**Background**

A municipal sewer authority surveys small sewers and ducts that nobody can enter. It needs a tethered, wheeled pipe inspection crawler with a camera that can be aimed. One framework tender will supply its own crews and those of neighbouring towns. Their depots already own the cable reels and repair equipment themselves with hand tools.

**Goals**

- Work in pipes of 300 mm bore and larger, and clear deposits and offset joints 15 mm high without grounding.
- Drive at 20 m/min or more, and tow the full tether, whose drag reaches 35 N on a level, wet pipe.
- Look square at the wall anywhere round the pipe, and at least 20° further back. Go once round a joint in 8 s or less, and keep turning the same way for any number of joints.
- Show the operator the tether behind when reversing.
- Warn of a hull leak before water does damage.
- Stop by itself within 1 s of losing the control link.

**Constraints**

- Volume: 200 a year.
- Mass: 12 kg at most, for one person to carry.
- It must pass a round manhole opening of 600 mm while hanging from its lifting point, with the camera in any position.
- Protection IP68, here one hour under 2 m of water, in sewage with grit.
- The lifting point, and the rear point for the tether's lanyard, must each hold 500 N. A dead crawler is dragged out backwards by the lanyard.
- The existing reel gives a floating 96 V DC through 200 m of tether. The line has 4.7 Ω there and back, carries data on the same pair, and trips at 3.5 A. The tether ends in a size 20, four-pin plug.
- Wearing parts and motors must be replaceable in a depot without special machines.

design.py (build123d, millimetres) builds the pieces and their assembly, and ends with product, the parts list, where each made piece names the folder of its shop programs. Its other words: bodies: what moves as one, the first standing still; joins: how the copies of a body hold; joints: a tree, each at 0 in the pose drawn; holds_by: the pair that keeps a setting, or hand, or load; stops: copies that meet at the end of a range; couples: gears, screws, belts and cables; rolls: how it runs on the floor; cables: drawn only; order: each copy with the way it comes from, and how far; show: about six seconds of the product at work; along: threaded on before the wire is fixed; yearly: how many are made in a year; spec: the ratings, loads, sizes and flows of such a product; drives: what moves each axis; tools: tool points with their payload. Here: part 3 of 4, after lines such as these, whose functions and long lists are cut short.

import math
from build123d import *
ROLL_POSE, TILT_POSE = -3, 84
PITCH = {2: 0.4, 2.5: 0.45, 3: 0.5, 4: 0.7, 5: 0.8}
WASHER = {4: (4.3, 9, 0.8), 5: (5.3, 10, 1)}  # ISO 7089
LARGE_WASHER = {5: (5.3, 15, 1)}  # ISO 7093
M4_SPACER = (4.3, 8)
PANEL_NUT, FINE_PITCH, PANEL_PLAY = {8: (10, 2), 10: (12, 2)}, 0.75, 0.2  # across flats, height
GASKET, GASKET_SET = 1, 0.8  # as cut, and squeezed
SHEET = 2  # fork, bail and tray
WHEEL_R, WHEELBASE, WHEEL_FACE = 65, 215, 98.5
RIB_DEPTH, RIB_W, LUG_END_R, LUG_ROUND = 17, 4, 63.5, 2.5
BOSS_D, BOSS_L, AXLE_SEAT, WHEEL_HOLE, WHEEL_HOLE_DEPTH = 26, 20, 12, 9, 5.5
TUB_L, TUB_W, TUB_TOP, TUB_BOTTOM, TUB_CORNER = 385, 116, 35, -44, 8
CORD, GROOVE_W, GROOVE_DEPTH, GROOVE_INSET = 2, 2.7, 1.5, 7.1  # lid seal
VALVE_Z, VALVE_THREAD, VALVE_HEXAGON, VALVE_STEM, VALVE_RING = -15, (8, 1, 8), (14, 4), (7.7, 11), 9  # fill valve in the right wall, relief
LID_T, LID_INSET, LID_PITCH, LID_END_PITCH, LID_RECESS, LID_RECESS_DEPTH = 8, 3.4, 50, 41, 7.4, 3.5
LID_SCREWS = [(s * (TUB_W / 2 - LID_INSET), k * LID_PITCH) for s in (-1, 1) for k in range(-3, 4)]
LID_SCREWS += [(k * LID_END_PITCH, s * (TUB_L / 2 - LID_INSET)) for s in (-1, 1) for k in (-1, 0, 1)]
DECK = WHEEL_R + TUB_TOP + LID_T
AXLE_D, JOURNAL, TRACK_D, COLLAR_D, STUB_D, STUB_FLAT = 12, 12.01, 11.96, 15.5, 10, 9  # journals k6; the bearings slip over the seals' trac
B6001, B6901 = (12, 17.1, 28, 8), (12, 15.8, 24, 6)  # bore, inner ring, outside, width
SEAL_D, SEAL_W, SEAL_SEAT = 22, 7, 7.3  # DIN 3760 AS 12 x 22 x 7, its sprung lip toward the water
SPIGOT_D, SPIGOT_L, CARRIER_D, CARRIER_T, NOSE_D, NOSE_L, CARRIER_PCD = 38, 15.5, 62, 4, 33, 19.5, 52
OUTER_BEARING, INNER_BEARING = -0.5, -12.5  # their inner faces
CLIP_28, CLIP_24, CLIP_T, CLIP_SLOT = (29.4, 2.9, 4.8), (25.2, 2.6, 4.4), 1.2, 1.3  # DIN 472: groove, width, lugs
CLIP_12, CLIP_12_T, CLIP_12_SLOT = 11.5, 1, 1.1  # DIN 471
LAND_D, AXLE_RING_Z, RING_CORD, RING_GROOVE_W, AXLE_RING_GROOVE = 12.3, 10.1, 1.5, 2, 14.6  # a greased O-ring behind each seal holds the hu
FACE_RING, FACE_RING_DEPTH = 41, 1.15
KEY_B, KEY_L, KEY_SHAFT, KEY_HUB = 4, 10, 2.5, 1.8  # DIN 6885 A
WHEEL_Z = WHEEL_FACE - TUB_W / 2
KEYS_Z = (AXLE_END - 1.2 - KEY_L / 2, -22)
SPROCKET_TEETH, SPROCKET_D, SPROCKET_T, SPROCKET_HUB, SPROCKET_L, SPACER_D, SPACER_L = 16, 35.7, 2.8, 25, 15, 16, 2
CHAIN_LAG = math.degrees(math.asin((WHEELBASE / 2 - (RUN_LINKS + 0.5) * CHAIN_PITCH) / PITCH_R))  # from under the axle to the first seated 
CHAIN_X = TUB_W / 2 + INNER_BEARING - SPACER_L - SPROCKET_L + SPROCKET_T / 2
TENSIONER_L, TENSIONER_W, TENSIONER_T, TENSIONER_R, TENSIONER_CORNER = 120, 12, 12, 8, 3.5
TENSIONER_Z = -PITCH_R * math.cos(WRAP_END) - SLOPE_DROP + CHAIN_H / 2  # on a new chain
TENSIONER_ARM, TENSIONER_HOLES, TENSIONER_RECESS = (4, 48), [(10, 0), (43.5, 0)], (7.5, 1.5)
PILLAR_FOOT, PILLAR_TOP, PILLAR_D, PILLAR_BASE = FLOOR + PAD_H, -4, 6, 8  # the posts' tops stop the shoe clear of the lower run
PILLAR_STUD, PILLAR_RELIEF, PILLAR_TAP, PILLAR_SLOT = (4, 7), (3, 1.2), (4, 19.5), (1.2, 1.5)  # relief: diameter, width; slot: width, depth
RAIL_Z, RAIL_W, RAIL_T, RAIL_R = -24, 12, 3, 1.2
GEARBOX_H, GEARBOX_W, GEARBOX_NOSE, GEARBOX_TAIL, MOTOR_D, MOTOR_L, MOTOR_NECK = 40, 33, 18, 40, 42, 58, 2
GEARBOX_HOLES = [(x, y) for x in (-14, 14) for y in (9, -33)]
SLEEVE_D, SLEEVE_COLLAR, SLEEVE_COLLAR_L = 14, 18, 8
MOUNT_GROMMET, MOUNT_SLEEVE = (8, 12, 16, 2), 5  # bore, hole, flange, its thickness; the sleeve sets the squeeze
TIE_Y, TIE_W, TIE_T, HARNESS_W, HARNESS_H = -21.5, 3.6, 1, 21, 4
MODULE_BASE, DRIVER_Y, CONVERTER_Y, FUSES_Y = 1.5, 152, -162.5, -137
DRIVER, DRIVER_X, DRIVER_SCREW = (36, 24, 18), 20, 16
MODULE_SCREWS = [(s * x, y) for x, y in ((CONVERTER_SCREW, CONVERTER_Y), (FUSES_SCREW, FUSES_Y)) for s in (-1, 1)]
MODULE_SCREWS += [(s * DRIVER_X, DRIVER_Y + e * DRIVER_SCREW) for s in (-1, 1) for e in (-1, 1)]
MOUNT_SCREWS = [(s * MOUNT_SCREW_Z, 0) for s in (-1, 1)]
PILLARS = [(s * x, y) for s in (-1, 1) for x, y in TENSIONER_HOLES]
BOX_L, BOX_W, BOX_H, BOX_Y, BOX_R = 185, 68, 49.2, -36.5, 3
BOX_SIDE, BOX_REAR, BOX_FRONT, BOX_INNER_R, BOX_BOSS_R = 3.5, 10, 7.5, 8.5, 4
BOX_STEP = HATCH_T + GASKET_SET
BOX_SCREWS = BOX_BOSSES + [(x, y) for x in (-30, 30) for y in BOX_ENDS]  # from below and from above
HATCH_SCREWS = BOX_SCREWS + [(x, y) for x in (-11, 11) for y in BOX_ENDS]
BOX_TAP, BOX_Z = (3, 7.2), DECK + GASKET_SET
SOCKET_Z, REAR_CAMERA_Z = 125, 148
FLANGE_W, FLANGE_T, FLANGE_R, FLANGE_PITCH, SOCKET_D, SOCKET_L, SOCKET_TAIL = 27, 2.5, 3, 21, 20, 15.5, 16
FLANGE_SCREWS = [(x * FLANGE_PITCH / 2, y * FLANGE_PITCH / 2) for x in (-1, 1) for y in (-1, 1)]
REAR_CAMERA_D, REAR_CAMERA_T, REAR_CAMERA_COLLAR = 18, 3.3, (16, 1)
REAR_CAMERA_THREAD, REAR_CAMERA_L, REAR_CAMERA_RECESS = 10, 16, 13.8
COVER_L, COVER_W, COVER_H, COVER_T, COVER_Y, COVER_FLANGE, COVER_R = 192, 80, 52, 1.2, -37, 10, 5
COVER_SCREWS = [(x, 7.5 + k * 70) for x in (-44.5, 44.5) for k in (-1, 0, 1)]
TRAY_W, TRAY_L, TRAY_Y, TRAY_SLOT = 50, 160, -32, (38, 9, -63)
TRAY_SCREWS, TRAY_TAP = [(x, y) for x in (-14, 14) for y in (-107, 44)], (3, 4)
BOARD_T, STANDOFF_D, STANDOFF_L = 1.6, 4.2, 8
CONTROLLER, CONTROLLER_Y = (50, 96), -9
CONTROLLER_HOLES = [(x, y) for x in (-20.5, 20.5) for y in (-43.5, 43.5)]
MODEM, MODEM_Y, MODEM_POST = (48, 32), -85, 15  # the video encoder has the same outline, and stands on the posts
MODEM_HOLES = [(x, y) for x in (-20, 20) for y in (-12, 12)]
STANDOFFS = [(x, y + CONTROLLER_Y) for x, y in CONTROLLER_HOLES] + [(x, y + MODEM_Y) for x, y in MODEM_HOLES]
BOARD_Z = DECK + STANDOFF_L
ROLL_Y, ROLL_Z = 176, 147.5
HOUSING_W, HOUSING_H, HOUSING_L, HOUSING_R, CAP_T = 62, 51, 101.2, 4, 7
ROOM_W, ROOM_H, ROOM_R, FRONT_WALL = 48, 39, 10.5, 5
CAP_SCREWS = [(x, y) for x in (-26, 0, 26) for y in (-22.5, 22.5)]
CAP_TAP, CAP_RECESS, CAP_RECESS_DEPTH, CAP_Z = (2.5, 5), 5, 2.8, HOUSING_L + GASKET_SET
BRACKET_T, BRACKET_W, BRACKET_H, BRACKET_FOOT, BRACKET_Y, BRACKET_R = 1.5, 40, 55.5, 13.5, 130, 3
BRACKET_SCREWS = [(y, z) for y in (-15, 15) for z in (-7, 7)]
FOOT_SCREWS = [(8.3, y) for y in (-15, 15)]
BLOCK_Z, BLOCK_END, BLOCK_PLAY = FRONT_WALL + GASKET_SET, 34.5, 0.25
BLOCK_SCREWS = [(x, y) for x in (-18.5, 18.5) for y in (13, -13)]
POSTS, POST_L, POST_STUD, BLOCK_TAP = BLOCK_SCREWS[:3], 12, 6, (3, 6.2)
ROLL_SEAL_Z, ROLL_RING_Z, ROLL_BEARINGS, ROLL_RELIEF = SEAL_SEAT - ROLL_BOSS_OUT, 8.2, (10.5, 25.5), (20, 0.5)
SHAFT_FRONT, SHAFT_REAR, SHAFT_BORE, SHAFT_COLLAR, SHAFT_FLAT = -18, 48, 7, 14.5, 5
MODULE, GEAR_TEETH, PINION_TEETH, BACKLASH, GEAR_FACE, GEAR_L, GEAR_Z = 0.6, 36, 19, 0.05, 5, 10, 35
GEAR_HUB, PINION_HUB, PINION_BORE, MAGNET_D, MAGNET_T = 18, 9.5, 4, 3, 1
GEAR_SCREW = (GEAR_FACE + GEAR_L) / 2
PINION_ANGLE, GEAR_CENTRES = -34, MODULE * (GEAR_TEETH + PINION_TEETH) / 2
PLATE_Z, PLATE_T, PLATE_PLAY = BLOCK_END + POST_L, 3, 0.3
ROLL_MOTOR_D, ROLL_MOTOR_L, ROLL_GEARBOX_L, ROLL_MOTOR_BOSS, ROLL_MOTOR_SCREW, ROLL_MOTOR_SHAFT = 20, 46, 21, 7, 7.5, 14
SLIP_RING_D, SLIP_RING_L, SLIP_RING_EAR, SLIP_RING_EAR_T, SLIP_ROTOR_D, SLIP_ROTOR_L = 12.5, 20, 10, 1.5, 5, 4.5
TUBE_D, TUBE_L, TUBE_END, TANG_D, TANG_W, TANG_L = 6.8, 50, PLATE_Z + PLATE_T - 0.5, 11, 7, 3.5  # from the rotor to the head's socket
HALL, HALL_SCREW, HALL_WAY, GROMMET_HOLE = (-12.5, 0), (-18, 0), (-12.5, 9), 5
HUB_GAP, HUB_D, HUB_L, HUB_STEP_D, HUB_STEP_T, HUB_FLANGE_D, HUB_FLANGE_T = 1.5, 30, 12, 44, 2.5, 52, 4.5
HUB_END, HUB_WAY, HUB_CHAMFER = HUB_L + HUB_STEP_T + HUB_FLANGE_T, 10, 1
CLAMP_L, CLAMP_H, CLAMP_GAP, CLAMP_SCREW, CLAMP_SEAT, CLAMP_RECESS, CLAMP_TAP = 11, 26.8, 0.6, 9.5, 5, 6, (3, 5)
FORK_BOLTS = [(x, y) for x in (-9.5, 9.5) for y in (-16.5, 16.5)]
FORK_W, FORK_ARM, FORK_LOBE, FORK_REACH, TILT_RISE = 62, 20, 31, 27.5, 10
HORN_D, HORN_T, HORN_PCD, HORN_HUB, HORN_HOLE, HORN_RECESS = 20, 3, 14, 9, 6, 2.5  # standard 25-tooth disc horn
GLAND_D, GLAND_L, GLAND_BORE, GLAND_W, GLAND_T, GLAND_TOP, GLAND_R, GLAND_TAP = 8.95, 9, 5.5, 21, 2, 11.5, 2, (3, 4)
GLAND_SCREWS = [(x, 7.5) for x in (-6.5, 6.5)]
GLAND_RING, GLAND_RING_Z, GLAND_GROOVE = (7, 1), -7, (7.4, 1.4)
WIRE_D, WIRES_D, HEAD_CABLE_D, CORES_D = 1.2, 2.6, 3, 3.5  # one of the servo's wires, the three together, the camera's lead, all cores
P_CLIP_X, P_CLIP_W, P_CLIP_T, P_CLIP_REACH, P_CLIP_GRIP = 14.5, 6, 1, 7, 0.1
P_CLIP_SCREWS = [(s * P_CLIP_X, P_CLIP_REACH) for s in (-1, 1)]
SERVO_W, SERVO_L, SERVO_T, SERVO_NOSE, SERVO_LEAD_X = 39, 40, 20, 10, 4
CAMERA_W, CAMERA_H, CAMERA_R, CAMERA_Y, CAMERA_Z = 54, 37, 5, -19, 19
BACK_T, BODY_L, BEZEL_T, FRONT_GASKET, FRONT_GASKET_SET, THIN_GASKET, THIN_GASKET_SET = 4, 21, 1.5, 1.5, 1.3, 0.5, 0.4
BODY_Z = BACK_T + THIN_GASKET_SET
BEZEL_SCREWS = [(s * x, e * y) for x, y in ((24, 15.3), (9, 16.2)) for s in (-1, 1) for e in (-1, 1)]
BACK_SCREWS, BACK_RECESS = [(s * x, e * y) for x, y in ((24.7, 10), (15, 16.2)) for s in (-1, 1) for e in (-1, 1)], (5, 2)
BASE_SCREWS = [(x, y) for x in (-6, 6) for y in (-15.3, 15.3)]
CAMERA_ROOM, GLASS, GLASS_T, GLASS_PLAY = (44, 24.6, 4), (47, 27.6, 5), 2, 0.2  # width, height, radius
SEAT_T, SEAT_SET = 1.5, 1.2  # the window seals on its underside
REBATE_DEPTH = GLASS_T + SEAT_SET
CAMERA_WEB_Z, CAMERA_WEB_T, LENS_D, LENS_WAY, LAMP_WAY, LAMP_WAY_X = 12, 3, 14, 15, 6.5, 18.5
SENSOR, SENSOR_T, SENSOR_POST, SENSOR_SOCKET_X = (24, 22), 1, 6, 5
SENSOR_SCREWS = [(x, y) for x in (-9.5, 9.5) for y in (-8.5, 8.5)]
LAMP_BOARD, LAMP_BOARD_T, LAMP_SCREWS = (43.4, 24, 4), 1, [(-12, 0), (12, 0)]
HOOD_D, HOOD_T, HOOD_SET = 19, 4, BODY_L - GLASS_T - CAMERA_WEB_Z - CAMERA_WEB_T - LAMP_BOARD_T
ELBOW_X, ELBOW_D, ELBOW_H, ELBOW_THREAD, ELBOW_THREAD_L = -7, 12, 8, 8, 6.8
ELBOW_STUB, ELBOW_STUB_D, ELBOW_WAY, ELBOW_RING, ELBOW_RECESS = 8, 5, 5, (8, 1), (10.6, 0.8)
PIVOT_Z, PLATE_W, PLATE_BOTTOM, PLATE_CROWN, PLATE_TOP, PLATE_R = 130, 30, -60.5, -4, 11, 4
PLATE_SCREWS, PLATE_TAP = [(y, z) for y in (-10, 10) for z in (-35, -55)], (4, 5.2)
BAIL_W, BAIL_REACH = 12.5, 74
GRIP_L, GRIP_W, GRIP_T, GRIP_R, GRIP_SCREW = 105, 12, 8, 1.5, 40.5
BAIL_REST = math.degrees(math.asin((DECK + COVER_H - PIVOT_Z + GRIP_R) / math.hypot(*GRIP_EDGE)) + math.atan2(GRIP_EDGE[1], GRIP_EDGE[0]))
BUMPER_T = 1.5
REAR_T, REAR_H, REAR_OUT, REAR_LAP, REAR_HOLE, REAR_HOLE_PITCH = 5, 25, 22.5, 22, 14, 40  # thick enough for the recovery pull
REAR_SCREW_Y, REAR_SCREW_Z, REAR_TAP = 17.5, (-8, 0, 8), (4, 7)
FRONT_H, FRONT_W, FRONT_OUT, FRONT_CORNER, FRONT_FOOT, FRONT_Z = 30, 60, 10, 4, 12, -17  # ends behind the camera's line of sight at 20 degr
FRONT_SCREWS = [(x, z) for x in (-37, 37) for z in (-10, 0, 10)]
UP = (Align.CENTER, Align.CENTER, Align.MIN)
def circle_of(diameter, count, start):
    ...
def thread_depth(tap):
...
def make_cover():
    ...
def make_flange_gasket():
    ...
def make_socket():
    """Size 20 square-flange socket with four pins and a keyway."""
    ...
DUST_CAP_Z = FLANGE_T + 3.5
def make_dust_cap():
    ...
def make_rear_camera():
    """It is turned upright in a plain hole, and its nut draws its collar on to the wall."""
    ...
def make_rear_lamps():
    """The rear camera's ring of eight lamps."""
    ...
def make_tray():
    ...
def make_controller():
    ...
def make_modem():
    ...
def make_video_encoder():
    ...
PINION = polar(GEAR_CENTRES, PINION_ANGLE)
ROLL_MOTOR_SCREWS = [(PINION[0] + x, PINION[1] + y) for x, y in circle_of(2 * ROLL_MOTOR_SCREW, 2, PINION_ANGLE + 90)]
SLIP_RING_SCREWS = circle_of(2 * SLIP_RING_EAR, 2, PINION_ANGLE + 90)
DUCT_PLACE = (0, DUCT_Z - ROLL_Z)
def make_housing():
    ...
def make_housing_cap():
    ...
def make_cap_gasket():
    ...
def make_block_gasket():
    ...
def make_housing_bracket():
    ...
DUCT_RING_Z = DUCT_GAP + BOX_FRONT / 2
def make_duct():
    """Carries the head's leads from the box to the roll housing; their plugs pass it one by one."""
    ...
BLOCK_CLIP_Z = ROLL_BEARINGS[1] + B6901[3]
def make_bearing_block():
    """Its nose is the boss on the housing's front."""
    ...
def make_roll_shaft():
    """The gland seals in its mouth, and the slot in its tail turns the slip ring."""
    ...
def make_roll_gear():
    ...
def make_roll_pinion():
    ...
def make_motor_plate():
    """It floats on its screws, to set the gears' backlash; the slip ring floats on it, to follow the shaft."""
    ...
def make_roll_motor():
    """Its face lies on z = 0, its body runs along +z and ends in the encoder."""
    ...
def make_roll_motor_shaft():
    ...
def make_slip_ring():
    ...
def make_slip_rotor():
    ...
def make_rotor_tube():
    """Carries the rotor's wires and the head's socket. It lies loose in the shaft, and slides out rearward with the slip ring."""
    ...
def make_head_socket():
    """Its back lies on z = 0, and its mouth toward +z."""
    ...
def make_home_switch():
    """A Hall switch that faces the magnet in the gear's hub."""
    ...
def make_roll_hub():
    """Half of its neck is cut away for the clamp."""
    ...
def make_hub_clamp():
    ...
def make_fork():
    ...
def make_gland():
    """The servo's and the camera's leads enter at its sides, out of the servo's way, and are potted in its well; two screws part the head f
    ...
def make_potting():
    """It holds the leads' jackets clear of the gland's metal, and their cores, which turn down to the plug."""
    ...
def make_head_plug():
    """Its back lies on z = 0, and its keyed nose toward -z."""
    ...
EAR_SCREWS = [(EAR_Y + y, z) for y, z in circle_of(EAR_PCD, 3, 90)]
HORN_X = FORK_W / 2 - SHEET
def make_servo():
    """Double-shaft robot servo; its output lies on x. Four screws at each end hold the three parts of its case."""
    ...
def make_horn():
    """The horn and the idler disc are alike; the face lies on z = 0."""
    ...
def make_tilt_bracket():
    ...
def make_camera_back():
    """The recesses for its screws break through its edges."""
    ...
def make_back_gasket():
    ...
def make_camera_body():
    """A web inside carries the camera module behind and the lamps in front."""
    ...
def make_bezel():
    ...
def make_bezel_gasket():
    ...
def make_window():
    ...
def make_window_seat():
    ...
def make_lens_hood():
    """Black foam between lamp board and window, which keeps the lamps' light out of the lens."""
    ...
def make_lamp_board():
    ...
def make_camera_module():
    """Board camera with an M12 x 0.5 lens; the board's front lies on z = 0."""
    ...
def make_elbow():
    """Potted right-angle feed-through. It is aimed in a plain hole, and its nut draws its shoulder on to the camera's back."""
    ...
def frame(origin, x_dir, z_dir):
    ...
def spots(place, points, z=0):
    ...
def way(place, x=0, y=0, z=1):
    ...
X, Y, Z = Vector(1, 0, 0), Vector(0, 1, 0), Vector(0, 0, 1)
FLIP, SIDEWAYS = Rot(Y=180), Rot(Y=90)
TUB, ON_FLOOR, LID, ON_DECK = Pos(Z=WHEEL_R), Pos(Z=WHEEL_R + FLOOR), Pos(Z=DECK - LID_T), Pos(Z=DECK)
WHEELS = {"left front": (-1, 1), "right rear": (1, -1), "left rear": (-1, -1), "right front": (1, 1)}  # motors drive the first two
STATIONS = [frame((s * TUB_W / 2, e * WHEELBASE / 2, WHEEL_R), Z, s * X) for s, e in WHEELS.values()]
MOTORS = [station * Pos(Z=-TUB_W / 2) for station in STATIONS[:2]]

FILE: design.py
AXLES = [station * Rot(Z=s * e * (180 / SPROCKET_TEETH - CHAIN_LAG)) for station, (s, e) in zip(STATIONS, WHEELS.values())]  # the sprockets meet their chains
OUTPUTS = [axle * Pos(Z=-TUB_W / 2) for axle in AXLES[:2]]
CHAINS = [frame((s * CHAIN_X, 0, WHEEL_R), Y, X) for s in (-1, 1)]
TENSIONERS = [frame((0, 0, WHEEL_R), s * X, Z) for s in (-1, 1)]
VALVE, RELIEF = [frame((s * TUB_W / 2, 0, WHEEL_R + VALVE_Z), Z, s * X) for s in (1, -1)]
PIVOTS = [frame((s * TUB_W / 2, 0, PIVOT_Z), s * Y, s * X) for s in (-1, 1)]
BAIL = Pos(Z=PIVOT_Z) * Rot(X=90 - BAIL_REST)
FRONT_END, REAR_END = frame((0, TUB_L / 2, WHEEL_R + FRONT_Z), -X, Y), frame((0, -TUB_L / 2, WHEEL_R), X, -Y)
BOX_REAR_WALL = frame((0, BOX_Y - BOX_L / 2, 0), X, -Y)
LEDGE = Pos(0, BOX_Y, BOX_Z + BOX_H - BOX_STEP)
SOCKET, REAR_CAMERA = BOX_REAR_WALL * Pos(0, SOCKET_Z, GASKET_SET), BOX_REAR_WALL * Pos(Y=REAR_CAMERA_Z)
MODEM_PLACE, ENCODER_PLACE = Pos(0, MODEM_Y, BOARD_Z), Pos(0, MODEM_Y, BOARD_Z + BOARD_T + MODEM_POST)
BRACKETS = [frame((s * HOUSING_W / 2, BRACKET_Y, DECK), s * X, Z) for s in (-1, 1)]
HOUSING = frame((0, ROLL_Y, ROLL_Z), X, -Y)
DUCT = HOUSING * Pos(*DUCT_PLACE, CAP_Z + CAP_T + GASKET_SET)

PLATE_BACK = HOUSING * Pos(Z=PLATE_Z + PLATE_T)
ROLL_MOTOR, SLIP_RING = PLATE_BACK * Pos(*PINION) * Rot(Z=PINION_ANGLE), PLATE_BACK * Rot(Z=PINION_ANGLE)
SHAFT = HOUSING * Rot(Z=-ROLL_POSE)
GEAR = SHAFT * Pos(Z=GEAR_Z)
PINION_TURN = PINION_ANGLE + 180 + (PINION_ANGLE + ROLL_POSE) * GEAR_TEETH / PINION_TEETH + 180 / PINION_TEETH  # a gap meets a tooth
PINION_PLACE = HOUSING * Pos(*PINION, GEAR_Z) * Rot(Z=PINION_TURN + 2 * 360 / PINION_TEETH)
HUB = SHAFT * FLIP * Pos(Z=HUB_GAP)
FORK = HUB * Pos(Z=HUB_END)
GLAND, HEAD_SOCKET = FORK * Pos(Z=SHEET), SHAFT * Pos(Z=TUBE_END - TUBE_L) * FLIP
P_CLIPS = [GLAND * Pos(X=s * P_CLIP_X) * Rot(Z=90) for s in (-1, 1)]
PIVOT = FORK * Pos(0, TILT_RISE, FORK_REACH)
HORNS = [PIVOT * Rot(Y=s * 90) * Pos(Z=HORN_X) for s in (-1, 1)]
SERVO = PIVOT * Rot(X=-TILT_POSE)
CAMERA = SERVO * Pos(0, CAMERA_Y, CAMERA_Z)
BODY, ELBOW = CAMERA * Pos(Z=BODY_Z), CAMERA * Pos(X=ELBOW_X)
SENSOR_PLACE = BODY * Pos(Z=CAMERA_WEB_Z - SENSOR_POST)


def squeezed(place, thickness=GASKET, gap=GASKET_SET):
    """A gasket in the gap that begins at this place."""
    return place * Pos(Z=(gap - thickness) / 2)


def at(places, piece, z=0):
    return [place * Pos(Z=z) * piece for place in places]


if __name__ == "__main__":
    m3x6, m3x6_button, m3x6_pan, m4x8 = make_cap_screw(3, 6), make_button_screw(3, 6), make_pan_screw(3, 6), make_cap_screw(4, 8)
    washer_4, washer_5, seal, axle_ring = make_ring(*WASHER[4]), make_ring(*WASHER[5]), make_shaft_seal(), make_o_ring(AXLE_D, RING_CORD)
    axle_bearings = [station * Pos(Z=z) for station in STATIONS for z in (OUTER_BEARING, INNER_BEARING)]
    roll_bearings = [HOUSING * Pos(Z=z) for z in ROLL_BEARINGS]
    mounts, tensioner_posts = spots(ON_FLOOR, MOUNT_SCREWS), spots(TUB, PILLARS)
    plate_screws = [spot for pivot in PIVOTS for spot in spots(pivot, PLATE_SCREWS, SHEET)]
    assembly = Compound(children=[
        TUB * make_tub(),  # Tub-1
        VALVE * make_fill_valve(),  # Fill valve-1
        RELIEF * make_relief_valve(),  # Relief valve-1
        *at([VALVE, RELIEF], make_o_ring(VALVE_RING, RING_CORD), FACE_RING_DEPTH / 2),  # Valve O-ring
        VALVE * Pos(Z=VALVE_HEXAGON[1] + VALVE_STEM[1]) * make_valve_cap(),  # Valve cap-1
        TUB * Pos(Z=TUB_TOP - GROOVE_DEPTH / 2) * make_lid_seal(),  # Lid seal-1
        LID * make_lid(),  # Lid-1
        *at(spots(ON_DECK, LID_SCREWS), make_cap_screw(3, 10), -LID_RECESS_DEPTH),  # Lid screw
        *at(STATIONS, make_carrier()),  # Carrier
        *at(STATIONS, make_o_ring(FACE_RING, RING_CORD), FACE_RING_DEPTH / 2),  # Carrier O-ring
        *at(STATIONS, axle_ring, AXLE_RING_Z),  # Axle O-ring
        *at(STATIONS, seal, NOSE_L - SEAL_SEAT),  # Axle seal
        *at([spot for station in STATIONS for spot in spots(station, circle_of(CARRIER_PCD, 4, 45))], make_cap_screw(4, 10), CARRIER_T),  # Carrier screw
        *at(AXLES[:2], make_drive_axle()),  # Drive axle
        *at(AXLES[2:], make_chain_axle()),  # Chain axle
        *at(axle_bearings, make_inner_ring(B6001)),  # Axle bearing inner
        *at(axle_bearings, make_outer_ring(B6001)),  # Axle bearing outer
        *at(STATIONS, make_bore_circlip(CLIP_28), INNER_BEARING - CLIP_T),  # Carrier circlip
        *at([axle * Pos(AXLE_D / 2 - KEY_SHAFT, 0, z) * SIDEWAYS for axle in AXLES for z in KEYS_Z], make_key()),  # Key
        *at(AXLES, make_sprocket_spacer(), INNER_BEARING - SPACER_L),  # Sprocket spacer
        *at(AXLES, make_sprocket(), INNER_BEARING - SPACER_L),  # Sprocket
        *at(AXLES, make_shaft_circlip(), CLIP_12_Z - CLIP_12_T),  # Sprocket circlip
        *at(AXLES, make_wheel_hub(), WHEEL_Z),  # Wheel hub
        *at(STATIONS, make_tyre(), WHEEL_Z - RIB_DEPTH),  # Tyre
        *at(STATIONS, make_cap_screw(5, 12), WHEEL_Z - WHEEL_HOLE_DEPTH),  # Wheel screw
        *at(CHAINS, make_chain()),  # Chain
        *at(tensioner_posts, make_tensioner_post(), PILLAR_FOOT),  # Tensioner post
        *at(TENSIONERS, make_chain_rail(), RAIL_Z),  # Chain rail
        *at(tensioner_posts, make_tensioner_spring(), RAIL_Z + RAIL_T),  # Tensioner spring
        *at(TENSIONERS, make_tensioner(), TENSIONER_Z),  # Tensioner
        *at(tensioner_posts, make_cap_screw(4, 30), TENSIONER_Z + TENSIONER_T - TENSIONER_RECESS[1]),  # Tensioner screw
        *at(MOTORS, make_drive_motor()),  # Drive motor
        *at(OUTPUTS, make_drive_output()),  # Drive output
        *at([output * Pos(Z=SLEEVE_SCREW_Z) * SIDEWAYS for output in OUTPUTS], make_set_screw(4, 5), STUB_FLAT - STUB_D / 2 + 5),  # Output set screw
        *at(MOTORS, make_motor_mount()),  # Motor mount
        *at([spot * FLIP for motor in MOTORS for spot in spots(motor, GEARBOX_HOLES)], m4x8, GEARBOX_W / 2 + SHEET),  # Gearbox screw
        *at(spots(MOTORS[0], [(0, TIE_Y)]) + spots(MOTORS[1], [(0, TIE_Y)]), make_cable_tie()),  # Cable tie
        *at(mounts, make_grommet(*MOUNT_GROMMET, SHEET), MOUNT_SLEEVE / 2),  # Mount grommet
        *at(mounts, make_ring(*M4_SPACER, MOUNT_SLEEVE)),  # Mount sleeve
        *at(mounts, make_ring(*LARGE_WASHER[5]), MOUNT_SLEEVE),  # Mount washer
        *at(mounts, washer_4, MOUNT_SLEEVE + LARGE_WASHER[5][2]),  # Floor washer
        *at(mounts, make_cap_screw(4, 12), MOUNT_SLEEVE + LARGE_WASHER[5][2] + WASHER[4][2]),  # Floor screw
        ON_FLOOR * Pos(Y=CONVERTER_Y) * make_converter(),  # Converter-1
        ON_FLOOR * Pos(Y=FUSES_Y) * make_fuse_holder(),  # Fuse holder-1
        *at(spots(ON_FLOOR, [(-DRIVER_X, DRIVER_Y), (DRIVER_X, DRIVER_Y)]), make_motor_driver()),  # Motor driver
        *at(spots(ON_FLOOR, MODULE_SCREWS), m3x6, MODULE_BASE),  # Module screw
        FRONT_END * make_front_bumper(),  # Front bumper-1
        *at(spots(FRONT_END, FRONT_SCREWS), m3x6_pan, BUMPER_T),  # Front bumper screw
        REAR_END * make_rear_bumper(),  # Rear bumper-1
        *at([REAR_END * Pos(0, y, -REAR_SCREW_Y) * Rot(Y=s * 90) for s in (-1, 1) for y in REAR_SCREW_Z], make_button_screw(4, 12), TUB_W / 2 + REAR_T),  # Rear bumper screw
        *at(PIVOTS, make_bail_plate()),  # Bail plate
        *at(plate_screws, washer_4),  # Plate washer
        *at(plate_screws, make_button_screw(4, 8), WASHER[4][2]),  # Plate screw
        BAIL * make_bail(),  # Bail-1
        BAIL * Pos(Z=BAIL_REACH - SHEET - GRIP_T / 2) * make_grip(),  # Grip-1
        *at(spots(BAIL, [(-GRIP_SCREW, 0), (GRIP_SCREW, 0)]), make_pan_screw(4, 8), BAIL_REACH),  # Grip screw
        *at(PIVOTS, washer_5, SHEET),  # Pivot washer
        *at(PIVOTS, make_cap_screw(5, 16), SHEET + WASHER[5][2]),  # Pivot screw
        *at([pivot * Pos(Z=z) for pivot in PIVOTS for z in (0, -SHEET - WASHER[5][2])], washer_5, -WASHER[5][2]),  # Friction washer
        *at(PIVOTS, make_pivot_bush(), -SHEET - WASHER[5][2]),  # Pivot bush
        *at([pivot * FLIP for pivot in PIVOTS], make_lock_nut(5), SHEET + 2 * WASHER[5][2]),  # Pivot nut
        squeezed(ON_DECK * Pos(Y=BOX_Y)) * make_box_gasket(),  # Box gasket-1
        Pos(0, BOX_Y, BOX_Z) * make_box(),  # Box-1
        *at([spot * FLIP for spot in spots(LID * Pos(Y=BOX_Y), BOX_SCREWS)], make_cap_screw(3, 16)),  # Box screw
        *at([squeezed(place * Pos(Z=-GASKET_SET)) for place in (SOCKET, DUCT)], make_flange_gasket()),  # Flange gasket
        SOCKET * make_socket(),  # Tether socket-1
        *at(spots(SOCKET, FLANGE_SCREWS) + spots(DUCT, FLANGE_SCREWS), make_cap_screw(3, 8), FLANGE_T),  # Flange screw
        SOCKET * Pos(Z=DUST_CAP_Z) * make_dust_cap(),  # Dust cap-1
        REAR_CAMERA * Pos(Z=-FACE_RING_DEPTH / 2) * make_o_ring(REAR_CAMERA_THREAD, RING_CORD),  # Rear camera seal-1
        REAR_CAMERA * make_rear_camera(),  # Rear camera-1
        REAR_CAMERA * Pos(Z=REAR_CAMERA_T - 1) * make_rear_lamps(),  # Rear lamps-1
        REAR_CAMERA * Pos(Z=-BOX_REAR) * FLIP * make_panel_nut(REAR_CAMERA_THREAD),  # Rear camera nut-1
        squeezed(LEDGE) * make_hatch_gasket(),  # Hatch gasket-1
        LEDGE * Pos(Z=GASKET_SET) * make_hatch(),  # Hatch-1
        *at(spots(LEDGE, HATCH_SCREWS), make_sunk_screw(2.5, 8), BOX_STEP),  # Hatch screw
        ON_DECK * Pos(Y=TRAY_Y) * make_tray(),  # Tray-1
        *at(spots(ON_DECK, STANDOFFS), make_ring(3, STANDOFF_D, STANDOFF_L)),  # Standoff
        *at(spots(ON_DECK, TRAY_SCREWS), m3x6, SHEET),  # Tray screw
        Pos(0, CONTROLLER_Y, BOARD_Z) * make_controller(),  # Controller-1
        MODEM_PLACE * make_modem(),  # Modem-1
        *at(spots(MODEM_PLACE, MODEM_HOLES), make_hexagon_standoff(3, MODEM_POST, POST_STUD, 5.5, 6), BOARD_T),  # Encoder post
        ENCODER_PLACE * make_video_encoder(),  # Video encoder-1
        *at(spots(Pos(0, CONTROLLER_Y, BOARD_Z), CONTROLLER_HOLES) + spots(ENCODER_PLACE, MODEM_HOLES), m3x6_pan, BOARD_T),  # Board screw
        ON_DECK * Pos(Y=COVER_Y) * make_cover(),  # Cover-1
        *at(spots(ON_DECK * Pos(Y=COVER_Y), COVER_SCREWS), m3x6, COVER_T),  # Cover screw
        *at(BRACKETS, make_housing_bracket()),  # Housing bracket
        *at([bracket * Pos(0, y, ROLL_Z - DECK + z) * SIDEWAYS for bracket in BRACKETS for y, z in BRACKET_SCREWS], m3x6_button, BRACKET_T),  # Bracket screw
        *at([spot for bracket in BRACKETS for spot in spots(bracket, FOOT_SCREWS)], m3x6_button, BRACKET_T),  # Foot screw
        HOUSING * make_housing(),  # Roll housing-1
        squeezed(HOUSING * Pos(Z=HOUSING_L)) * make_cap_gasket(),  # Cap gasket-1
        HOUSING * Pos(Z=CAP_Z) * make_housing_cap(),  # Housing cap-1
        *at(spots(HOUSING, CAP_SCREWS), make_cap_screw(2.5, 10), CAP_Z + CAP_T - CAP_RECESS_DEPTH),  # Cap screw
        DUCT * make_duct(),  # Duct-1
        DUCT * Pos(Z=DUCT_RING_Z) * make_o_ring(15.5, RING_CORD),  # Duct O-ring-1
        squeezed(HOUSING * Pos(Z=FRONT_WALL)) * make_block_gasket(),  # Block gasket-1
        HOUSING * make_bearing_block(),  # Bearing block-1
        *at(spots(HOUSING * FLIP, BLOCK_SCREWS), make_sunk_screw(3, 12)),  # Block screw
        HOUSING * Pos(Z=ROLL_SEAL_Z) * FLIP * seal,  # Roll seal-1
        HOUSING * Pos(Z=ROLL_RING_Z) * axle_ring,  # Roll O-ring-1
        *at(roll_bearings, make_inner_ring(B6901)),  # Roll bearing inner
        *at(roll_bearings, make_outer_ring(B6901)),  # Roll bearing outer
        HOUSING * Pos(Z=BLOCK_CLIP_Z) * make_bore_circlip(CLIP_24),  # Roll circlip-1
        SHAFT * make_roll_shaft(),  # Roll shaft-1
        GEAR * make_roll_gear(),  # Roll gear-1
        GEAR * Pos(SHAFT_FLAT + 4, 0, GEAR_SCREW) * SIDEWAYS * make_set_screw(3, 4),  # Gear set screw-1
        GEAR * Pos(-GEAR_HUB / 2, 0, GEAR_SCREW) * SIDEWAYS * Cylinder(MAGNET_D / 2, MAGNET_T, align=UP),  # Magnet-1
        PINION_PLACE * make_roll_pinion(),  # Roll pinion-1
        PINION_PLACE * Pos(PINION_BORE / 2 - 0.5 + 3, 0, GEAR_SCREW) * SIDEWAYS * make_set_screw(3, 3),  # Pinion set screw-1
        *at(spots(HOUSING, POSTS), make_hexagon_standoff(3, POST_L, POST_STUD, 5.5, 6), BLOCK_END),  # Post
        HOUSING * Pos(Z=PLATE_Z) * make_motor_plate(),  # Motor plate-1
        PLATE_BACK * Pos(*HALL_WAY, -PLATE_T / 2) * make_grommet(3, GROMMET_HOLE, GROMMET_HOLE + 1.6, 1.2, PLATE_T),  # Grommet-1
        *at(spots(PLATE_BACK, POSTS), make_cap_screw(3, 8)),  # Post screw
        ROLL_MOTOR * make_roll_motor(),  # Roll motor-1
        PINION_PLACE * Pos(Z=PLATE_Z + PLATE_T - GEAR_Z) * make_roll_motor_shaft(),  # Roll motor shaft-1
        *at([spot * FLIP for spot in spots(PLATE_BACK, ROLL_MOTOR_SCREWS)], make_cap_screw(2.5, 6), PLATE_T),  # Roll motor screw
        SLIP_RING * make_slip_ring(),  # Slip ring-1
        SLIP_RING * make_slip_rotor(),  # Slip ring rotor-1
        SHAFT * Pos(Z=TUBE_END) * make_rotor_tube(),  # Rotor tube-1
        HEAD_SOCKET * make_head_socket(),  # Head socket-1
        HOUSING * Pos(Z=PLATE_Z) * make_home_switch(),  # Home switch-1
        *at([*spots(PLATE_BACK, SLIP_RING_SCREWS), PLATE_BACK * Pos(*HALL_SCREW, -PLATE_T) * FLIP], make_pan_screw(2, 4), SLIP_RING_EAR_T),  # Ear screw
        HUB * make_roll_hub(),  # Roll hub-1
        HUB * make_hub_clamp(),  # Hub clamp-1
        *at([HUB * Pos(0, s * CLAMP_SCREW, CLAMP_L / 2) * Rot(Y=-90) for s in (-1, 1)], make_cap_screw(3, 10), CLAMP_SEAT),  # Clamp screw
        HUB * Pos(-SHAFT_FLAT - 8, 0, CLAMP_L / 2) * Rot(Y=-90) * make_set_screw(4, 8),  # Hub set screw-1
        FORK * make_fork(),  # Fork-1
        *at([spot * FLIP for spot in spots(HUB, FORK_BOLTS, HUB_L)], make_cap_screw(3, 14)),  # Fork bolt
        *at(spots(FORK, FORK_BOLTS), make_lock_nut(3), SHEET),  # Fork nut
        GLAND * make_gland(),  # Gland-1
        GLAND * Pos(Z=GLAND_RING_Z) * make_o_ring(*GLAND_RING),  # Gland O-ring-1
        GLAND * Pos(Z=-GLAND_L) * make_head_plug(),  # Head plug-1
        GLAND * make_potting(),  # Potting-1
        *at(spots(GLAND, GLAND_SCREWS), make_button_screw(3, 8), GLAND_T),  # Gland screw
        P_CLIPS[0] * make_p_clip(WIRES_D),  # Wire clip-1
        P_CLIPS[1] * make_p_clip(HEAD_CABLE_D),  # Lead clip-1
        *at(spots(GLAND, P_CLIP_SCREWS), make_button_screw(3, 8), 2 * P_CLIP_T),  # Clip screw
        SERVO * make_servo(),  # Servo-1
        HORNS[0] * make_horn(),  # Servo horn-1
        HORNS[1] * make_horn(),  # Servo idler-1
        *at(HORNS, m3x6_pan, -HORN_RECESS),  # Spline screw
        *at([spot for horn in HORNS for spot in spots(horn, circle_of(HORN_PCD, 4, 45))], make_pan_screw(2.5, 5), SHEET),  # Horn screw
        SERVO * make_tilt_bracket(),  # Tilt bracket-1
        *at([SERVO * Pos(0, y, z) * Rot(Y=s * 90) for s in (-1, 1) for y, z in EAR_SCREWS], make_pan_screw(2, 6), SERVO_W / 2 + SHEET),  # Servo screw
        CAMERA * make_camera_back(),  # Camera back-1
        squeezed(CAMERA * Pos(Z=BACK_T), THIN_GASKET, THIN_GASKET_SET) * make_back_gasket(),  # Back gasket-1
        BODY * make_camera_body(),  # Camera body-1
        *at([spot * FLIP for spot in spots(CAMERA, BACK_SCREWS, BACK_RECESS[1])], make_pan_screw(2, 8)),  # Back screw
        *at([spot * FLIP for spot in spots(CAMERA, BASE_SCREWS)], make_pan_screw(2, 12), SHEET),  # Base screw
        ELBOW * Pos(Z=ELBOW_RECESS[1] / 2) * make_o_ring(*ELBOW_RING),  # Feed-through seal-1
        ELBOW * make_elbow(),  # Feed-through-1
        ELBOW * Pos(Z=BACK_T) * make_panel_nut(ELBOW_THREAD),  # Feed-through nut-1
        *at([spot * FLIP for spot in spots(BODY, SENSOR_SCREWS, CAMERA_WEB_Z)], make_hexagon_standoff(2, SENSOR_POST, 3, 4, 3.5)),  # Camera post
        SENSOR_PLACE * make_camera_module(),  # Camera module-1
        *at([spot * FLIP for spot in spots(SENSOR_PLACE, SENSOR_SCREWS)], make_pan_screw(2, 4), SENSOR_T),  # Camera screw
        BODY * Pos(Z=CAMERA_WEB_Z + CAMERA_WEB_T) * make_lamp_board(),  # Lamp board-1
        *at(spots(BODY, LAMP_SCREWS, CAMERA_WEB_Z + CAMERA_WEB_T), make_pan_screw(2, 4), LAMP_BOARD_T),  # Lamp screw
        squeezed(BODY * Pos(Z=BODY_L - GLASS_T - HOOD_SET), HOOD_T, HOOD_SET) * make_lens_hood(),  # Lens hood-1
        squeezed(BODY * Pos(Z=BODY_L - REBATE_DEPTH), SEAT_T, SEAT_SET) * make_window_seat(),  # Window seat-1
        BODY * Pos(Z=BODY_L - GLASS_T) * make_window(),  # Window-1

        squeezed(BODY * Pos(Z=BODY_L), FRONT_GASKET, FRONT_GASKET_SET) * make_bezel_gasket(),  # Bezel gasket-1
        BODY * Pos(Z=BODY_L + FRONT_GASKET_SET) * make_bezel(),  # Bezel-1
        *at(spots(BODY, BEZEL_SCREWS, BODY_L + FRONT_GASKET_SET), make_pan_screw(2, 8), BEZEL_T),  # Bezel screw
    ])


# ================================================================ Product

def copies(name, *numbers):
    return [f"{name}-{n}" for n in numbers]


def upto(name, last, first=1):
    return copies(name, *range(first, last + 1))


def made(name, material, finish, **more):
    return {name: {"folder": name.lower().replace(" ", "_"), "material": material, "finish": finish, **more}}


def bought(name, what, finish, material=None, grams=None, **more):
    return {name: {"bought": what, "finish": finish, **({"material": material} if material else {}), **({"grams": grams} if grams else {}), **more}}


def thread(d, start, end, male=False, pitch=None):
    return {"male": male, "d": d, "pitch": pitch or PITCH[d], "from": list(start), "to": list(end)}


ALLOY, SHEET_ALLOY, STAINLESS, BAR, NITRILE = "aluminium 6061-T6", "aluminium 5052-H32", "stainless steel 304", "stainless steel 303", "rubber NBR"
GEAR_STEEL, BRIGHT = "alloy steel 42CrMo4", "anodised aluminium"
# Every screw without a lock nut or a seal goes in with medium thread locker, which is not listed as a join
FASTENERS = {
    "Lid screw": "ISO4762 M3x10", "Carrier screw": "ISO4762 M4x10", "Tensioner screw": "ISO4762 M4x30",
    "Output set screw": "ISO4026 M4x5", "Gearbox screw": "ISO4762 M4x8", "Floor washer": "ISO7089 M4", "Floor screw": "ISO4762 M4x12",
    "Module screw": "ISO4762 M3x6", "Front bumper screw": "ISO7045 M3x6", "Rear bumper screw": "ISO7380 M4x12", "Plate washer": "ISO7089 M4",
    "Plate screw": "ISO7380 M4x8", "Grip screw": "ISO7045 M4x8", "Pivot washer": "ISO7089 M5", "Pivot screw": "ISO4762 M5x16", "Pivot nut": "ISO7040 M5",
    "Hatch screw": "ISO10642 M2.5x8", "Pinion set screw": "ISO4026 M3x3", "Gland screw": "ISO7380 M3x8", "Spline screw": "ISO7045 M3x6",
    "Box screw": "ISO4762 M3x16", "Flange screw": "ISO4762 M3x8", "Standoff": "STANDOFF M3x8", "Tray screw": "ISO4762 M3x6", "Board screw": "ISO7045 M3x6",
    "Cover screw": "ISO4762 M3x6", "Bracket screw": "ISO7380 M3x6", "Foot screw": "ISO7380 M3x6", "Cap screw": "ISO4762 M2.5x10", "Block screw": "ISO10642 M3x12",
    "Gear set screw": "ISO4026 M3x4", "Post screw": "ISO4762 M3x8", "Roll motor screw": "ISO4762 M2.5x6", "Ear screw": "ISO7045 M2x4",
    "Clamp screw": "ISO4762 M3x10", "Hub set screw": "ISO4026 M4x8", "Fork bolt": "ISO4762 M3x14", "Fork nut": "ISO10511 M3", "Horn screw": "ISO7045 M2.5x5",
    "Servo screw": "ISO7045 M2x6", "Back screw": "ISO7045 M2x8", "Base screw": "ISO7045 M2x12", "Camera screw": "ISO7045 M2x4", "Lamp screw": "ISO7045 M2x4",
    "Bezel screw": "ISO7045 M2x8", "Clip screw": "ISO7380 M3x8"}
DRIVE_MOTOR = "brushless worm gear motor 24 V 50 W, 50:1, 60 rpm, 4 N m, Hall sensors, hollow shaft 10"
ROLL_GEAR_MOTOR = "planetary gear motor 20 mm, 12 V 2 W, 20 rpm, 0.6 N m, 1 N m for short times, two-channel Hall encoder"
TILT_SERVO = "waterproof double-shaft robot servo 6 to 7.4 V, metal gears 275:1, 180 deg, 2.5 N m"
CAPSULE = "capsule slip ring 12.5 mm, 12 ways, 2 A"
BACK_CAMERA = "waterproof rear-view camera M10 x 0.75 with eight lamps, 12 V 1 W"
LIP_SEAL = "rotary shaft seal 12 x 22 x 7, type AS, nbr, stainless spring"
INSERT = "M8 connector insert, 12 ways, keyed, 1.5 A a way"
HORN_THREADS = [thread(2.5, (x, y, 0), (x, y, -HORN_T)) for x, y in circle_of(HORN_PCD, 4, 45)] + [thread(3, (0, 0, -HORN_RECESS), (0, 0, -HORN_RECESS - 7))]
POST_THREADS = {length: [thread(3, (0, 0, -0.75), (0, 0, -POST_STUD), True), thread(3, (0, 0, length), (0, 0, length - 6))] for length in (POST_L, MODEM_POST)}

pieces = {
    **made("Tub", ALLOY, BRIGHT, threads=[thread(PILLAR_STUD[0], (x, y, PILLAR_FOOT), (x, y, PILLAR_FOOT - thread_depth(PILLAR_STUD))) for x, y in PILLARS]),
    **made("Lid", ALLOY, BRIGHT), **made("Box", ALLOY, BRIGHT), **made("Carrier", ALLOY, BRIGHT),
    **made("Wheel hub", ALLOY, BRIGHT), **made("Roll housing", ALLOY, BRIGHT), **made("Housing cap", ALLOY, BRIGHT), **made("Bearing block", ALLOY, BRIGHT),
    **made("Motor plate", ALLOY, "aluminium"), **made("Roll hub", ALLOY, BRIGHT), **made("Hub clamp", ALLOY, BRIGHT), **made("Camera back", ALLOY, BRIGHT),
    **made("Camera body", ALLOY, BRIGHT), **made("Grip", ALLOY, BRIGHT), **made("Duct", ALLOY, "black anodised aluminium"),
    **made("Hatch", ALLOY, BRIGHT), **made("Hatch gasket", NITRILE, "black rubber"), **made("Sprocket spacer", BAR, "stainless steel"),
    **made("Bezel", SHEET_ALLOY, BRIGHT), **made("Tilt bracket", SHEET_ALLOY, BRIGHT), **made("Fork", SHEET_ALLOY, "#141414 paint"),
    **made("Motor mount", SHEET_ALLOY, "aluminium"), **made("Tensioner", "acetal (POM)", "white plastic"), **made("Tray", SHEET_ALLOY, "aluminium"),
    **made("Cover", STAINLESS, "stainless steel"), **made("Front bumper", STAINLESS, "stainless steel"), **made("Rear bumper", STAINLESS, "stainless steel"),
    **made("Bail", STAINLESS, "stainless steel"), **made("Bail plate", STAINLESS, "stainless steel"), **made("Housing bracket", STAINLESS, "stainless steel"),
    **made("Drive axle", STAINLESS, "stainless steel"), **made("Chain axle", STAINLESS, "stainless steel"), **made("Roll shaft", STAINLESS, "stainless steel"),
    **made("Roll gear", GEAR_STEEL, "blackened steel"), **made("Roll pinion", GEAR_STEEL, "blackened steel"), **made("Pivot bush", "phosphor bronze", "bronze"),
    **made("Tyre", "rubber NR", "black rubber"), **made("Box gasket", NITRILE, "black rubber"), **made("Flange gasket", NITRILE, "black rubber"),
    **made("Cap gasket", NITRILE, "black rubber"), **made("Block gasket", NITRILE, "black rubber"), **made("Bezel gasket", "silicone", "black rubber"),
    **made("Back gasket", "silicone", "light grey rubber"), **made("Window seat", "silicone", "light grey rubber"),
    **made("Controller", "FR4", "green plastic"), **made("Lamp board", "FR4", "white plastic"),
    **made("Gland", ALLOY, BRIGHT), **made("Rotor tube", ALLOY, "aluminium"), **made("Lens hood", "foam", "black rubber"),
    **made("Tensioner post", BAR, "stainless steel", threads=[thread(PILLAR_STUD[0], (0, 0, -PILLAR_RELIEF[1]), (0, 0, -PILLAR_STUD[1]), True),
                                                              thread(PILLAR_TAP[0], (0, 0, PILLAR_L), (0, 0, PILLAR_L - thread_depth(PILLAR_TAP)))]),
    **made("Tensioner spring", "spring steel", "steel"), **made("Chain rail", "acetal (POM)", "white plastic"),
    **{name: {"bought": size, "material": STAINLESS, "finish": "stainless steel"} for name, size in FASTENERS.items()},
    **bought("Wheel screw", "ISO4762 M5x12", "blackened steel", STAINLESS),
    **bought("Friction washer", "NYLON M5", "white plastic"),
    **bought("Lid seal", "O-ring 290 x 2, NBR", "black rubber", NITRILE, 3.5),
    **bought("Carrier O-ring", "ORING 41x1.5", "black rubber", NITRILE),
    **bought("Axle O-ring", "ORING 12x1.5", "black rubber", NITRILE), **bought("Roll O-ring", "ORING 12x1.5", "black rubber", NITRILE),
    **bought("Duct O-ring", "ORING 15.5x1.5", "black rubber", NITRILE), **bought("Gland O-ring", "ORING 7x1", "black rubber", NITRILE),
    **bought("Rear camera seal", "ORING 10x1.5", "black rubber", NITRILE), **bought("Feed-through seal", "ORING 8x1", "black rubber", NITRILE),
    **bought("Valve O-ring", "ORING 9x1.5", "black rubber", NITRILE),
    **bought("Fill valve", "Schrader tank valve M8 x 1, stem 8V1", "nickel", "brass", 11,
             threads=[thread(VALVE_THREAD[0], (0, 0, 0), (0, 0, -VALVE_THREAD[2]), True, VALVE_THREAD[1]),
                      thread(VALVE_STEM[0], (0, 0, VALVE_HEXAGON[1] + 1), (0, 0, VALVE_HEXAGON[1] + VALVE_STEM[1]), True, 0.794)]),
    **bought("Relief valve", "spring-loaded relief valve M8 x 1, opens outward at 0.7 bar", "nickel", "brass", 12,
             threads=[thread(VALVE_THREAD[0], (0, 0, 0), (0, 0, -VALVE_THREAD[2]), True, VALVE_THREAD[1])]),
    **bought("Valve cap", "sealing cap 8V1", "black plastic", "PA6", 0.6, threads=[thread(VALVE_STEM[0], (0, 0, 0), (0, 0, 3 - VALVE_STEM[1]), pitch=0.794)]),
    **bought("Axle seal", LIP_SEAL, "black rubber", NITRILE, 4.1), **bought("Roll seal", LIP_SEAL, "black rubber", NITRILE, 4.1),
    **bought("Axle bearing inner", "BEARING 6001", "steel"), **bought("Axle bearing outer", "BEARING 6001", "steel"),
    **bought("Roll bearing inner", "BEARING 6901", "steel"), **bought("Roll bearing outer", "BEARING 6901", "steel"),
    **bought("Carrier circlip", "bore circlip DIN 472 28 x 1.2, groove 29.4 x 1.3", "blackened steel", "spring steel", 1.8, flexible=True),
    **bought("Roll circlip", "bore circlip DIN 472 24 x 1.2, groove 25.2 x 1.3", "blackened steel", "spring steel", 1.4, flexible=True),
    **bought("Sprocket circlip", "shaft circlip DIN 471 12 x 1, groove 11.5 x 1.1", "blackened steel", "spring steel", 0.5, flexible=True),
    **bought("Key", "parallel key DIN6885 A 4 x 4 x 10, stainless", "stainless steel", "stainless steel 316", 1.2),
    **bought("Sprocket", "sprocket 04C-1, 16 teeth, bore 12, keyway 4", "steel", "steel C45", 49),
    **bought("Chain", "roller chain 04C-1, simplex, 84 pitches, with a connecting link", "steel", "steel", 75),
    **bought("Mount sleeve", "aluminium round spacer M4 x 5, plain, outside 8", "aluminium", "aluminium", 0.48),
    **bought("Mount washer", "large or penny washer ISO7093 M5, 15 x 1, zinc steel", "zinc steel", "mild steel", 1.2),
    **bought("Mount grommet", "rubber grommet for a 12 mm hole, 12 x 8, 2 mm panel", "black rubber", NITRILE, 0.9, flexible=True),
    **bought("Drive motor", DRIVE_MOTOR, "dark grey paint", "steel and zinc", 560,
             threads=[thread(4, (x, y, -GEARBOX_W / 2), (x, y, 8 - GEARBOX_W / 2)) for x, y in GEARBOX_HOLES]),
    **bought("Drive output", DRIVE_MOTOR, "steel", "steel C45", 30, threads=[thread(4, (SLEEVE_COLLAR / 2, 0, SLEEVE_SCREW_Z), (STUB_FLAT - STUB_D / 2, 0, SLEEVE_SCREW_Z))]),
    **bought("Converter", "quarter-brick DC-DC converter on a chassis plate, 40 to 160 V in, 24 V 10 A out, isolated", "aluminium", "aluminium and resin", 95),
    **bought("Fuse holder", "three-way mini blade fuse holder 32 V, with fuses of 5 A, 5 A and 3 A", "black plastic", "PA6", 20),
    **bought("Cable tie", "cable tie 200 x 3.6, cut short", "black plastic", "PA6", 0.7, flexible=True),
    **bought("Motor driver", "brushless motor driver module 24 V 5 A, Hall inputs, current limit", "blue plastic", "aluminium and resin", 35),
    **bought("Modem", "power-line modem module 12 V 3 W with line filter for 160 V 5 A, Ethernet port", "blue plastic", "FR4", 24),
    **bought("Video encoder", "two-channel video encoder module 12 V 3 W, Ethernet port, 3.3 V serial port", "green plastic", "FR4", 14),
    **bought("Tether socket", "square-flange socket size 20, 4 pins, 250 V 10 A, IP68", "nickel", "zinc alloy", 32),
    **bought("Dust cap", "rubber dust cap for a size 20 socket", "black rubber", NITRILE, 7),
    **bought("Rear camera", BACK_CAMERA, "black plastic", "zinc alloy", 12, threads=[thread(REAR_CAMERA_THREAD, (0, 0, 0), (0, 0, -REAR_CAMERA_L), True, FINE_PITCH)]),
    **bought("Rear lamps", BACK_CAMERA, "white plastic", "PC", 0.1),
    **bought("Rear camera nut", "thin panel nut M10x0.75, hexagon 12, 2 thick, brass", "nickel", "brass", 0.9,
             threads=[thread(REAR_CAMERA_THREAD, (0, 0, 0), (0, 0, PANEL_NUT[REAR_CAMERA_THREAD][1]), pitch=FINE_PITCH)]),
    **bought("Feed-through nut", "thin panel nut M8x0.75, hexagon 10, 2 thick, brass", "nickel", "brass", 0.69,
             threads=[thread(ELBOW_THREAD, (0, 0, 0), (0, 0, PANEL_NUT[ELBOW_THREAD][1]), pitch=FINE_PITCH)]),
    **bought("Head plug", f"{INSERT}, plug", "black plastic", "PA6", 0.6), **bought("Head socket", f"{INSERT}, socket", "black plastic", "PA6", 0.7),
    **bought("Potting", "epoxy potting resin", "black plastic", "epoxy resin", 0.35),
    **bought("Wire clip", "nylon P-clip for a 2.5 mm cable, 6 wide, M3", "black plastic", "PA6", 0.2, flexible=True),
    **bought("Lead clip", "nylon P-clip for a 3 mm cable, 6 wide, M3", "black plastic", "PA6", 0.2, flexible=True),
    **bought("Grommet", "rubber grommet for a 5 mm hole in a 3 mm panel, bore 3", "black rubber", NITRILE, 0.2),
    **bought("Magnet", "MAGNET 3x1", "nickel"),
    **bought("Post", "brass hexagon spacer M3 x 12 with a 6 mm stud", "brass", "brass", 2.7, threads=POST_THREADS[POST_L]),
    **bought("Encoder post", "brass hexagon spacer M3 x 15 with a 6 mm stud", "brass", "brass", 3.3, threads=POST_THREADS[MODEM_POST]),
    **bought("Camera post", "brass hexagon spacer M2 x 6 with a 3 mm stud", "brass", "brass", 0.7,
             threads=[thread(2, (0, 0, -0.6), (0, 0, -3), True), thread(2, (0, 0, SENSOR_POST), (0, 0, SENSOR_POST - 3.5))]),
    **bought("Roll motor", ROLL_GEAR_MOTOR, "zinc steel", "steel", 52, threads=[thread(2.5, (0, s * ROLL_MOTOR_SCREW, 0), (0, s * ROLL_MOTOR_SCREW, 4)) for s in (-1, 1)]),
    **bought("Roll motor shaft", ROLL_GEAR_MOTOR, "steel", "steel", 2),
    **bought("Slip ring", CAPSULE, "black plastic", "PC", 6), **bought("Slip ring rotor", CAPSULE, "black plastic", "PC", 1),
    **bought("Home switch", "Hall switch with a fixing ear, 3.3 V 5 mA", "black plastic", "PA6", 1),
    **bought("Servo", TILT_SERVO, "black plastic", "PA6-GF30", 60,
             threads=[thread(2, (s * SERVO_W / 2, y, z), (s * (SERVO_W / 2 - 5), y, z)) for s in (-1, 1) for y, z in EAR_SCREWS]),
    **bought("Servo horn", TILT_SERVO, "aluminium", ALLOY, 4, threads=HORN_THREADS), **bought("Servo idler", TILT_SERVO, "aluminium", ALLOY, 4, threads=HORN_THREADS),
    **bought("Feed-through", "potted right-angle cable feed-through M8 x 0.75", "nickel", "brass", 6,
             threads=[thread(ELBOW_THREAD, (0, 0, 0), (0, 0, ELBOW_THREAD_L), True, FINE_PITCH)]),
    **bought("Camera module", "board camera module 2 megapixels, 12 V 1.5 W, M12 lens", "black plastic", "FR4", 10),
    **bought("Window", "toughened glass window 47 x 27.6 x 2, thickness within 0.1", "clear", "glass", 6),
}


def axle(n):
    return f"Drive axle-{n}" if n < 3 else f"Chain axle-{n - 2}"


def wheel_body(n):
    motor = [f"Drive output-{n}", f"Output set screw-{n}"] if n < 3 else []
    return [axle(n), *motor, *copies("Axle bearing inner", 2 * n - 1, 2 * n), *copies("Key", 2 * n - 1, 2 * n),
            *[f"{name}-{n}" for name in ("Sprocket", "Sprocket spacer", "Sprocket circlip", "Wheel hub", "Tyre", "Wheel screw")]]


def put(names, towards=None, travel=30, **more):
    return {"put": [names] if isinstance(names, str) else names, **({"from": list(towards), "travel": travel} if towards else {}), **more}


def group(name, *steps):
    return {"group": name, "steps": list(steps)}


def bearing(name, n):
    return [f"{name} bearing inner-{n}", f"{name} bearing outer-{n}"]


def cartridge(n):
    """Axle, bearings, seals and sprocket in their carrier."""
    out, keyway = Vector(way(AXLES[n - 1])), way(AXLES[n - 1], 1, 0, 0)
    return [group(f"axle {n}", put(axle(n)), put(bearing("Axle", 2 * n - 1), out, 40), put(bearing("Axle", 2 * n), -out, 70)),
            group(f"cartridge {n}", put(f"Carrier-{n}"), put(f"Axle O-ring-{n}", out, 15), put(f"Axle seal-{n}", out, 12), put(f"@axle {n}", -out, 55),
                  put(f"Carrier circlip-{n}", -out, 60), put(f"Sprocket spacer-{n}", -out, 60), put(copies("Key", 2 * n - 1, 2 * n), keyway, 35),
                  put(f"Sprocket-{n}", -out, 60), put(f"Sprocket circlip-{n}", -out, 45), put(f"Carrier O-ring-{n}", -out, 75)),
            put(f"@cartridge {n}", out, 75), put(upto("Carrier screw", 4 * n, 4 * n - 3), out)]


def drive(n):
    """The gearbox is free to follow the stub, whose flat is turned to find the bore's; its arm is screwed down afterwards."""
    out = Vector(way(MOTORS[n - 1]))
    return [group(f"drive {n}", put([f"Drive motor-{n}", f"Drive output-{n}"]), put(f"Motor mount-{n}", -out, 15), put(upto("Gearbox screw", 4 * n, 4 * n - 3), -out, 12),
                  put(f"Mount grommet-{n}", -Z, 10), put(f"Mount sleeve-{n}", Z, 10)),
            put(f"@drive {n}", path=[[0, 0, 3], way(MOTORS[n - 1], 0, 4, 0), [0, 0, 80]]), *cartridge(n), put(f"Output set screw-{n}", way(OUTPUTS[n - 1], 1, 0, 0), 45)]


def wheel(n):
    out = Vector(way(STATIONS[n - 1]))
    return [group(f"wheel {n}", put(f"Wheel hub-{n}"), put(f"Tyre-{n}", -out, 40)), put(f"@wheel {n}", out, 45), put(f"Wheel screw-{n}", out, 25)]


def sides(step):
    """The steps for the left side, 1, and for the right, 2."""
    return [*step(1, -X), *step(2, X)]


SIGHT, ACROSS = Vector(way(CAMERA)), Vector(way(HUB, -1, 0, 0))
order = [
    put("Tub-1"),
    group("valve", put("Fill valve-1"), put("Valve O-ring-1", -X, 12)), put("@valve", X, 15),
    group("relief valve", put("Relief valve-1"), put("Valve O-ring-2", X, 12)), put("@relief valve", -X, 15),
    put(["Converter-1", "Fuse holder-1", *upto("Motor driver", 2)], Z, 80), put(upto("Module screw", len(MODULE_SCREWS)), Z, 80),
    *drive(1), *drive(2), put(upto("Mount washer", 2), Z, 80), put(upto("Floor washer", 2), Z, 80), put(upto("Floor screw", 2), Z, 80), *cartridge(3), *cartridge(4),
    put(upto("Tensioner post", 4), Z, 80), put(upto("Chain rail", 2), Z, 70),
    *[put(f"Chain-{n}", in_place="opened") for n in (1, 2)],  # laid round the sprockets, and closed with the connecting link
    put(upto("Tensioner spring", 4), Z, 70), put(upto("Tensioner", 2), Z, 45), put(upto("Tensioner screw", 4), Z, 55), put(upto("Cable tie", 2), in_place="tied"),
    group("box", put("Box-1"), put("Flange gasket-1", -Y), put("Tether socket-1", -Y), put(upto("Flange screw", 4), -Y),
          put("Rear camera seal-1", -Y), put(["Rear camera-1", "Rear lamps-1"], -Y), put("Rear camera nut-1", Y, 15)),
    group("tray", put("Tray-1"), put(upto("Standoff", 8), -Z, 12), put(["Controller-1", "Modem-1"], Z), put(upto("Encoder post", 4), Z), put("Video encoder-1", Z),
          put(upto("Board screw", 8), Z)),
    group("roll shaft", put("Roll shaft-1"), put(bearing("Roll", 1), Y, 40), put(bearing("Roll", 2), -Y, 30)),
    group("motor plate", put("Motor plate-1"), put("Grommet-1", -Y, 8), put(["Roll motor-1", "Roll motor shaft-1"], -Y, 20), put(upto("Roll motor screw", 2), Y, 20),
          put("Roll pinion-1", Y, 15), put("Pinion set screw-1", way(PINION_PLACE, 1, 0, 0), 6), put("Home switch-1", Y, 10), put("Ear screw-3", Y, 10)),
    group("slip ring", put(["Slip ring-1", "Slip ring rotor-1"]), put("Rotor tube-1", Y, 10), put("Head socket-1", Y, 10)),
    group("roll drive", put("Bearing block-1"), put("Roll O-ring-1", Y, 15), put("Roll seal-1", Y, 12), put("@roll shaft", -Y, 60), put("Roll circlip-1", -Y, 20),
          put("Roll gear-1", -Y, 15), put("Gear set screw-1", ACROSS, 8), put("Magnet-1", -ACROSS, 8), put(upto("Post", 3), -Y, 12), put("@motor plate", -Y, 20),
          put(upto("Post screw", 3), -Y, 15), put("@slip ring", -Y, 115), put(upto("Ear screw", 2), -Y, 20), put("Block gasket-1", Y, 30)),
    group("roll unit", put("Roll housing-1"), put("@roll drive", -Y, 125), put(upto("Block screw", 4), Y, 20), put("Cap gasket-1", -Y), put("Housing cap-1", -Y),
          put(upto("Cap screw", 6), -Y), put("Flange gasket-2", -Y), put("Duct-1", -Y), put(upto("Flange screw", 8, 5), -Y), put("Duct O-ring-1", -Y, 10),
          *sides(lambda n, out: [put(f"Housing bracket-{n}", out), put(upto("Bracket screw", 4 * n, 4 * n - 3), out)])),
    group("deck", put("Lid-1"), put("@tray", Z), put(upto("Tray screw", 4), Z), put("Box gasket-1", Z, 40), put("@box", Z, 40), put(upto("Box screw", len(BOX_SCREWS)), -Z)),
    put("Lid seal-1", Z), put("@deck", Z), put(upto("Lid screw", len(LID_SCREWS)), Z, 100), put("@roll unit", Y, 140), put(upto("Foot screw", 4), Z, 70),
    put("Hatch gasket-1", Z), put("Hatch-1", Z), put(upto("Hatch screw", len(HATCH_SCREWS)), Z),
    group("fork", put("Roll hub-1"), put("Fork-1", Y), put(upto("Fork bolt", 4), -Y), put(upto("Fork nut", 4), Y, 15)),
    put("@fork", Y, 25), put("Hub clamp-1", ACROSS, 25), put(upto("Clamp screw", 2), ACROSS, 25), put("Hub set screw-1", ACROSS, 20),
    # The feed-through's inner lead, with its plug, passes the hole and the nut; it is long enough to be plugged in before the back is shut
    group("camera back", put("Camera back-1"), put("Feed-through seal-1", -SIGHT, 10), put("Feed-through-1", -SIGHT, 15), put("Feed-through nut-1", SIGHT, 10)),
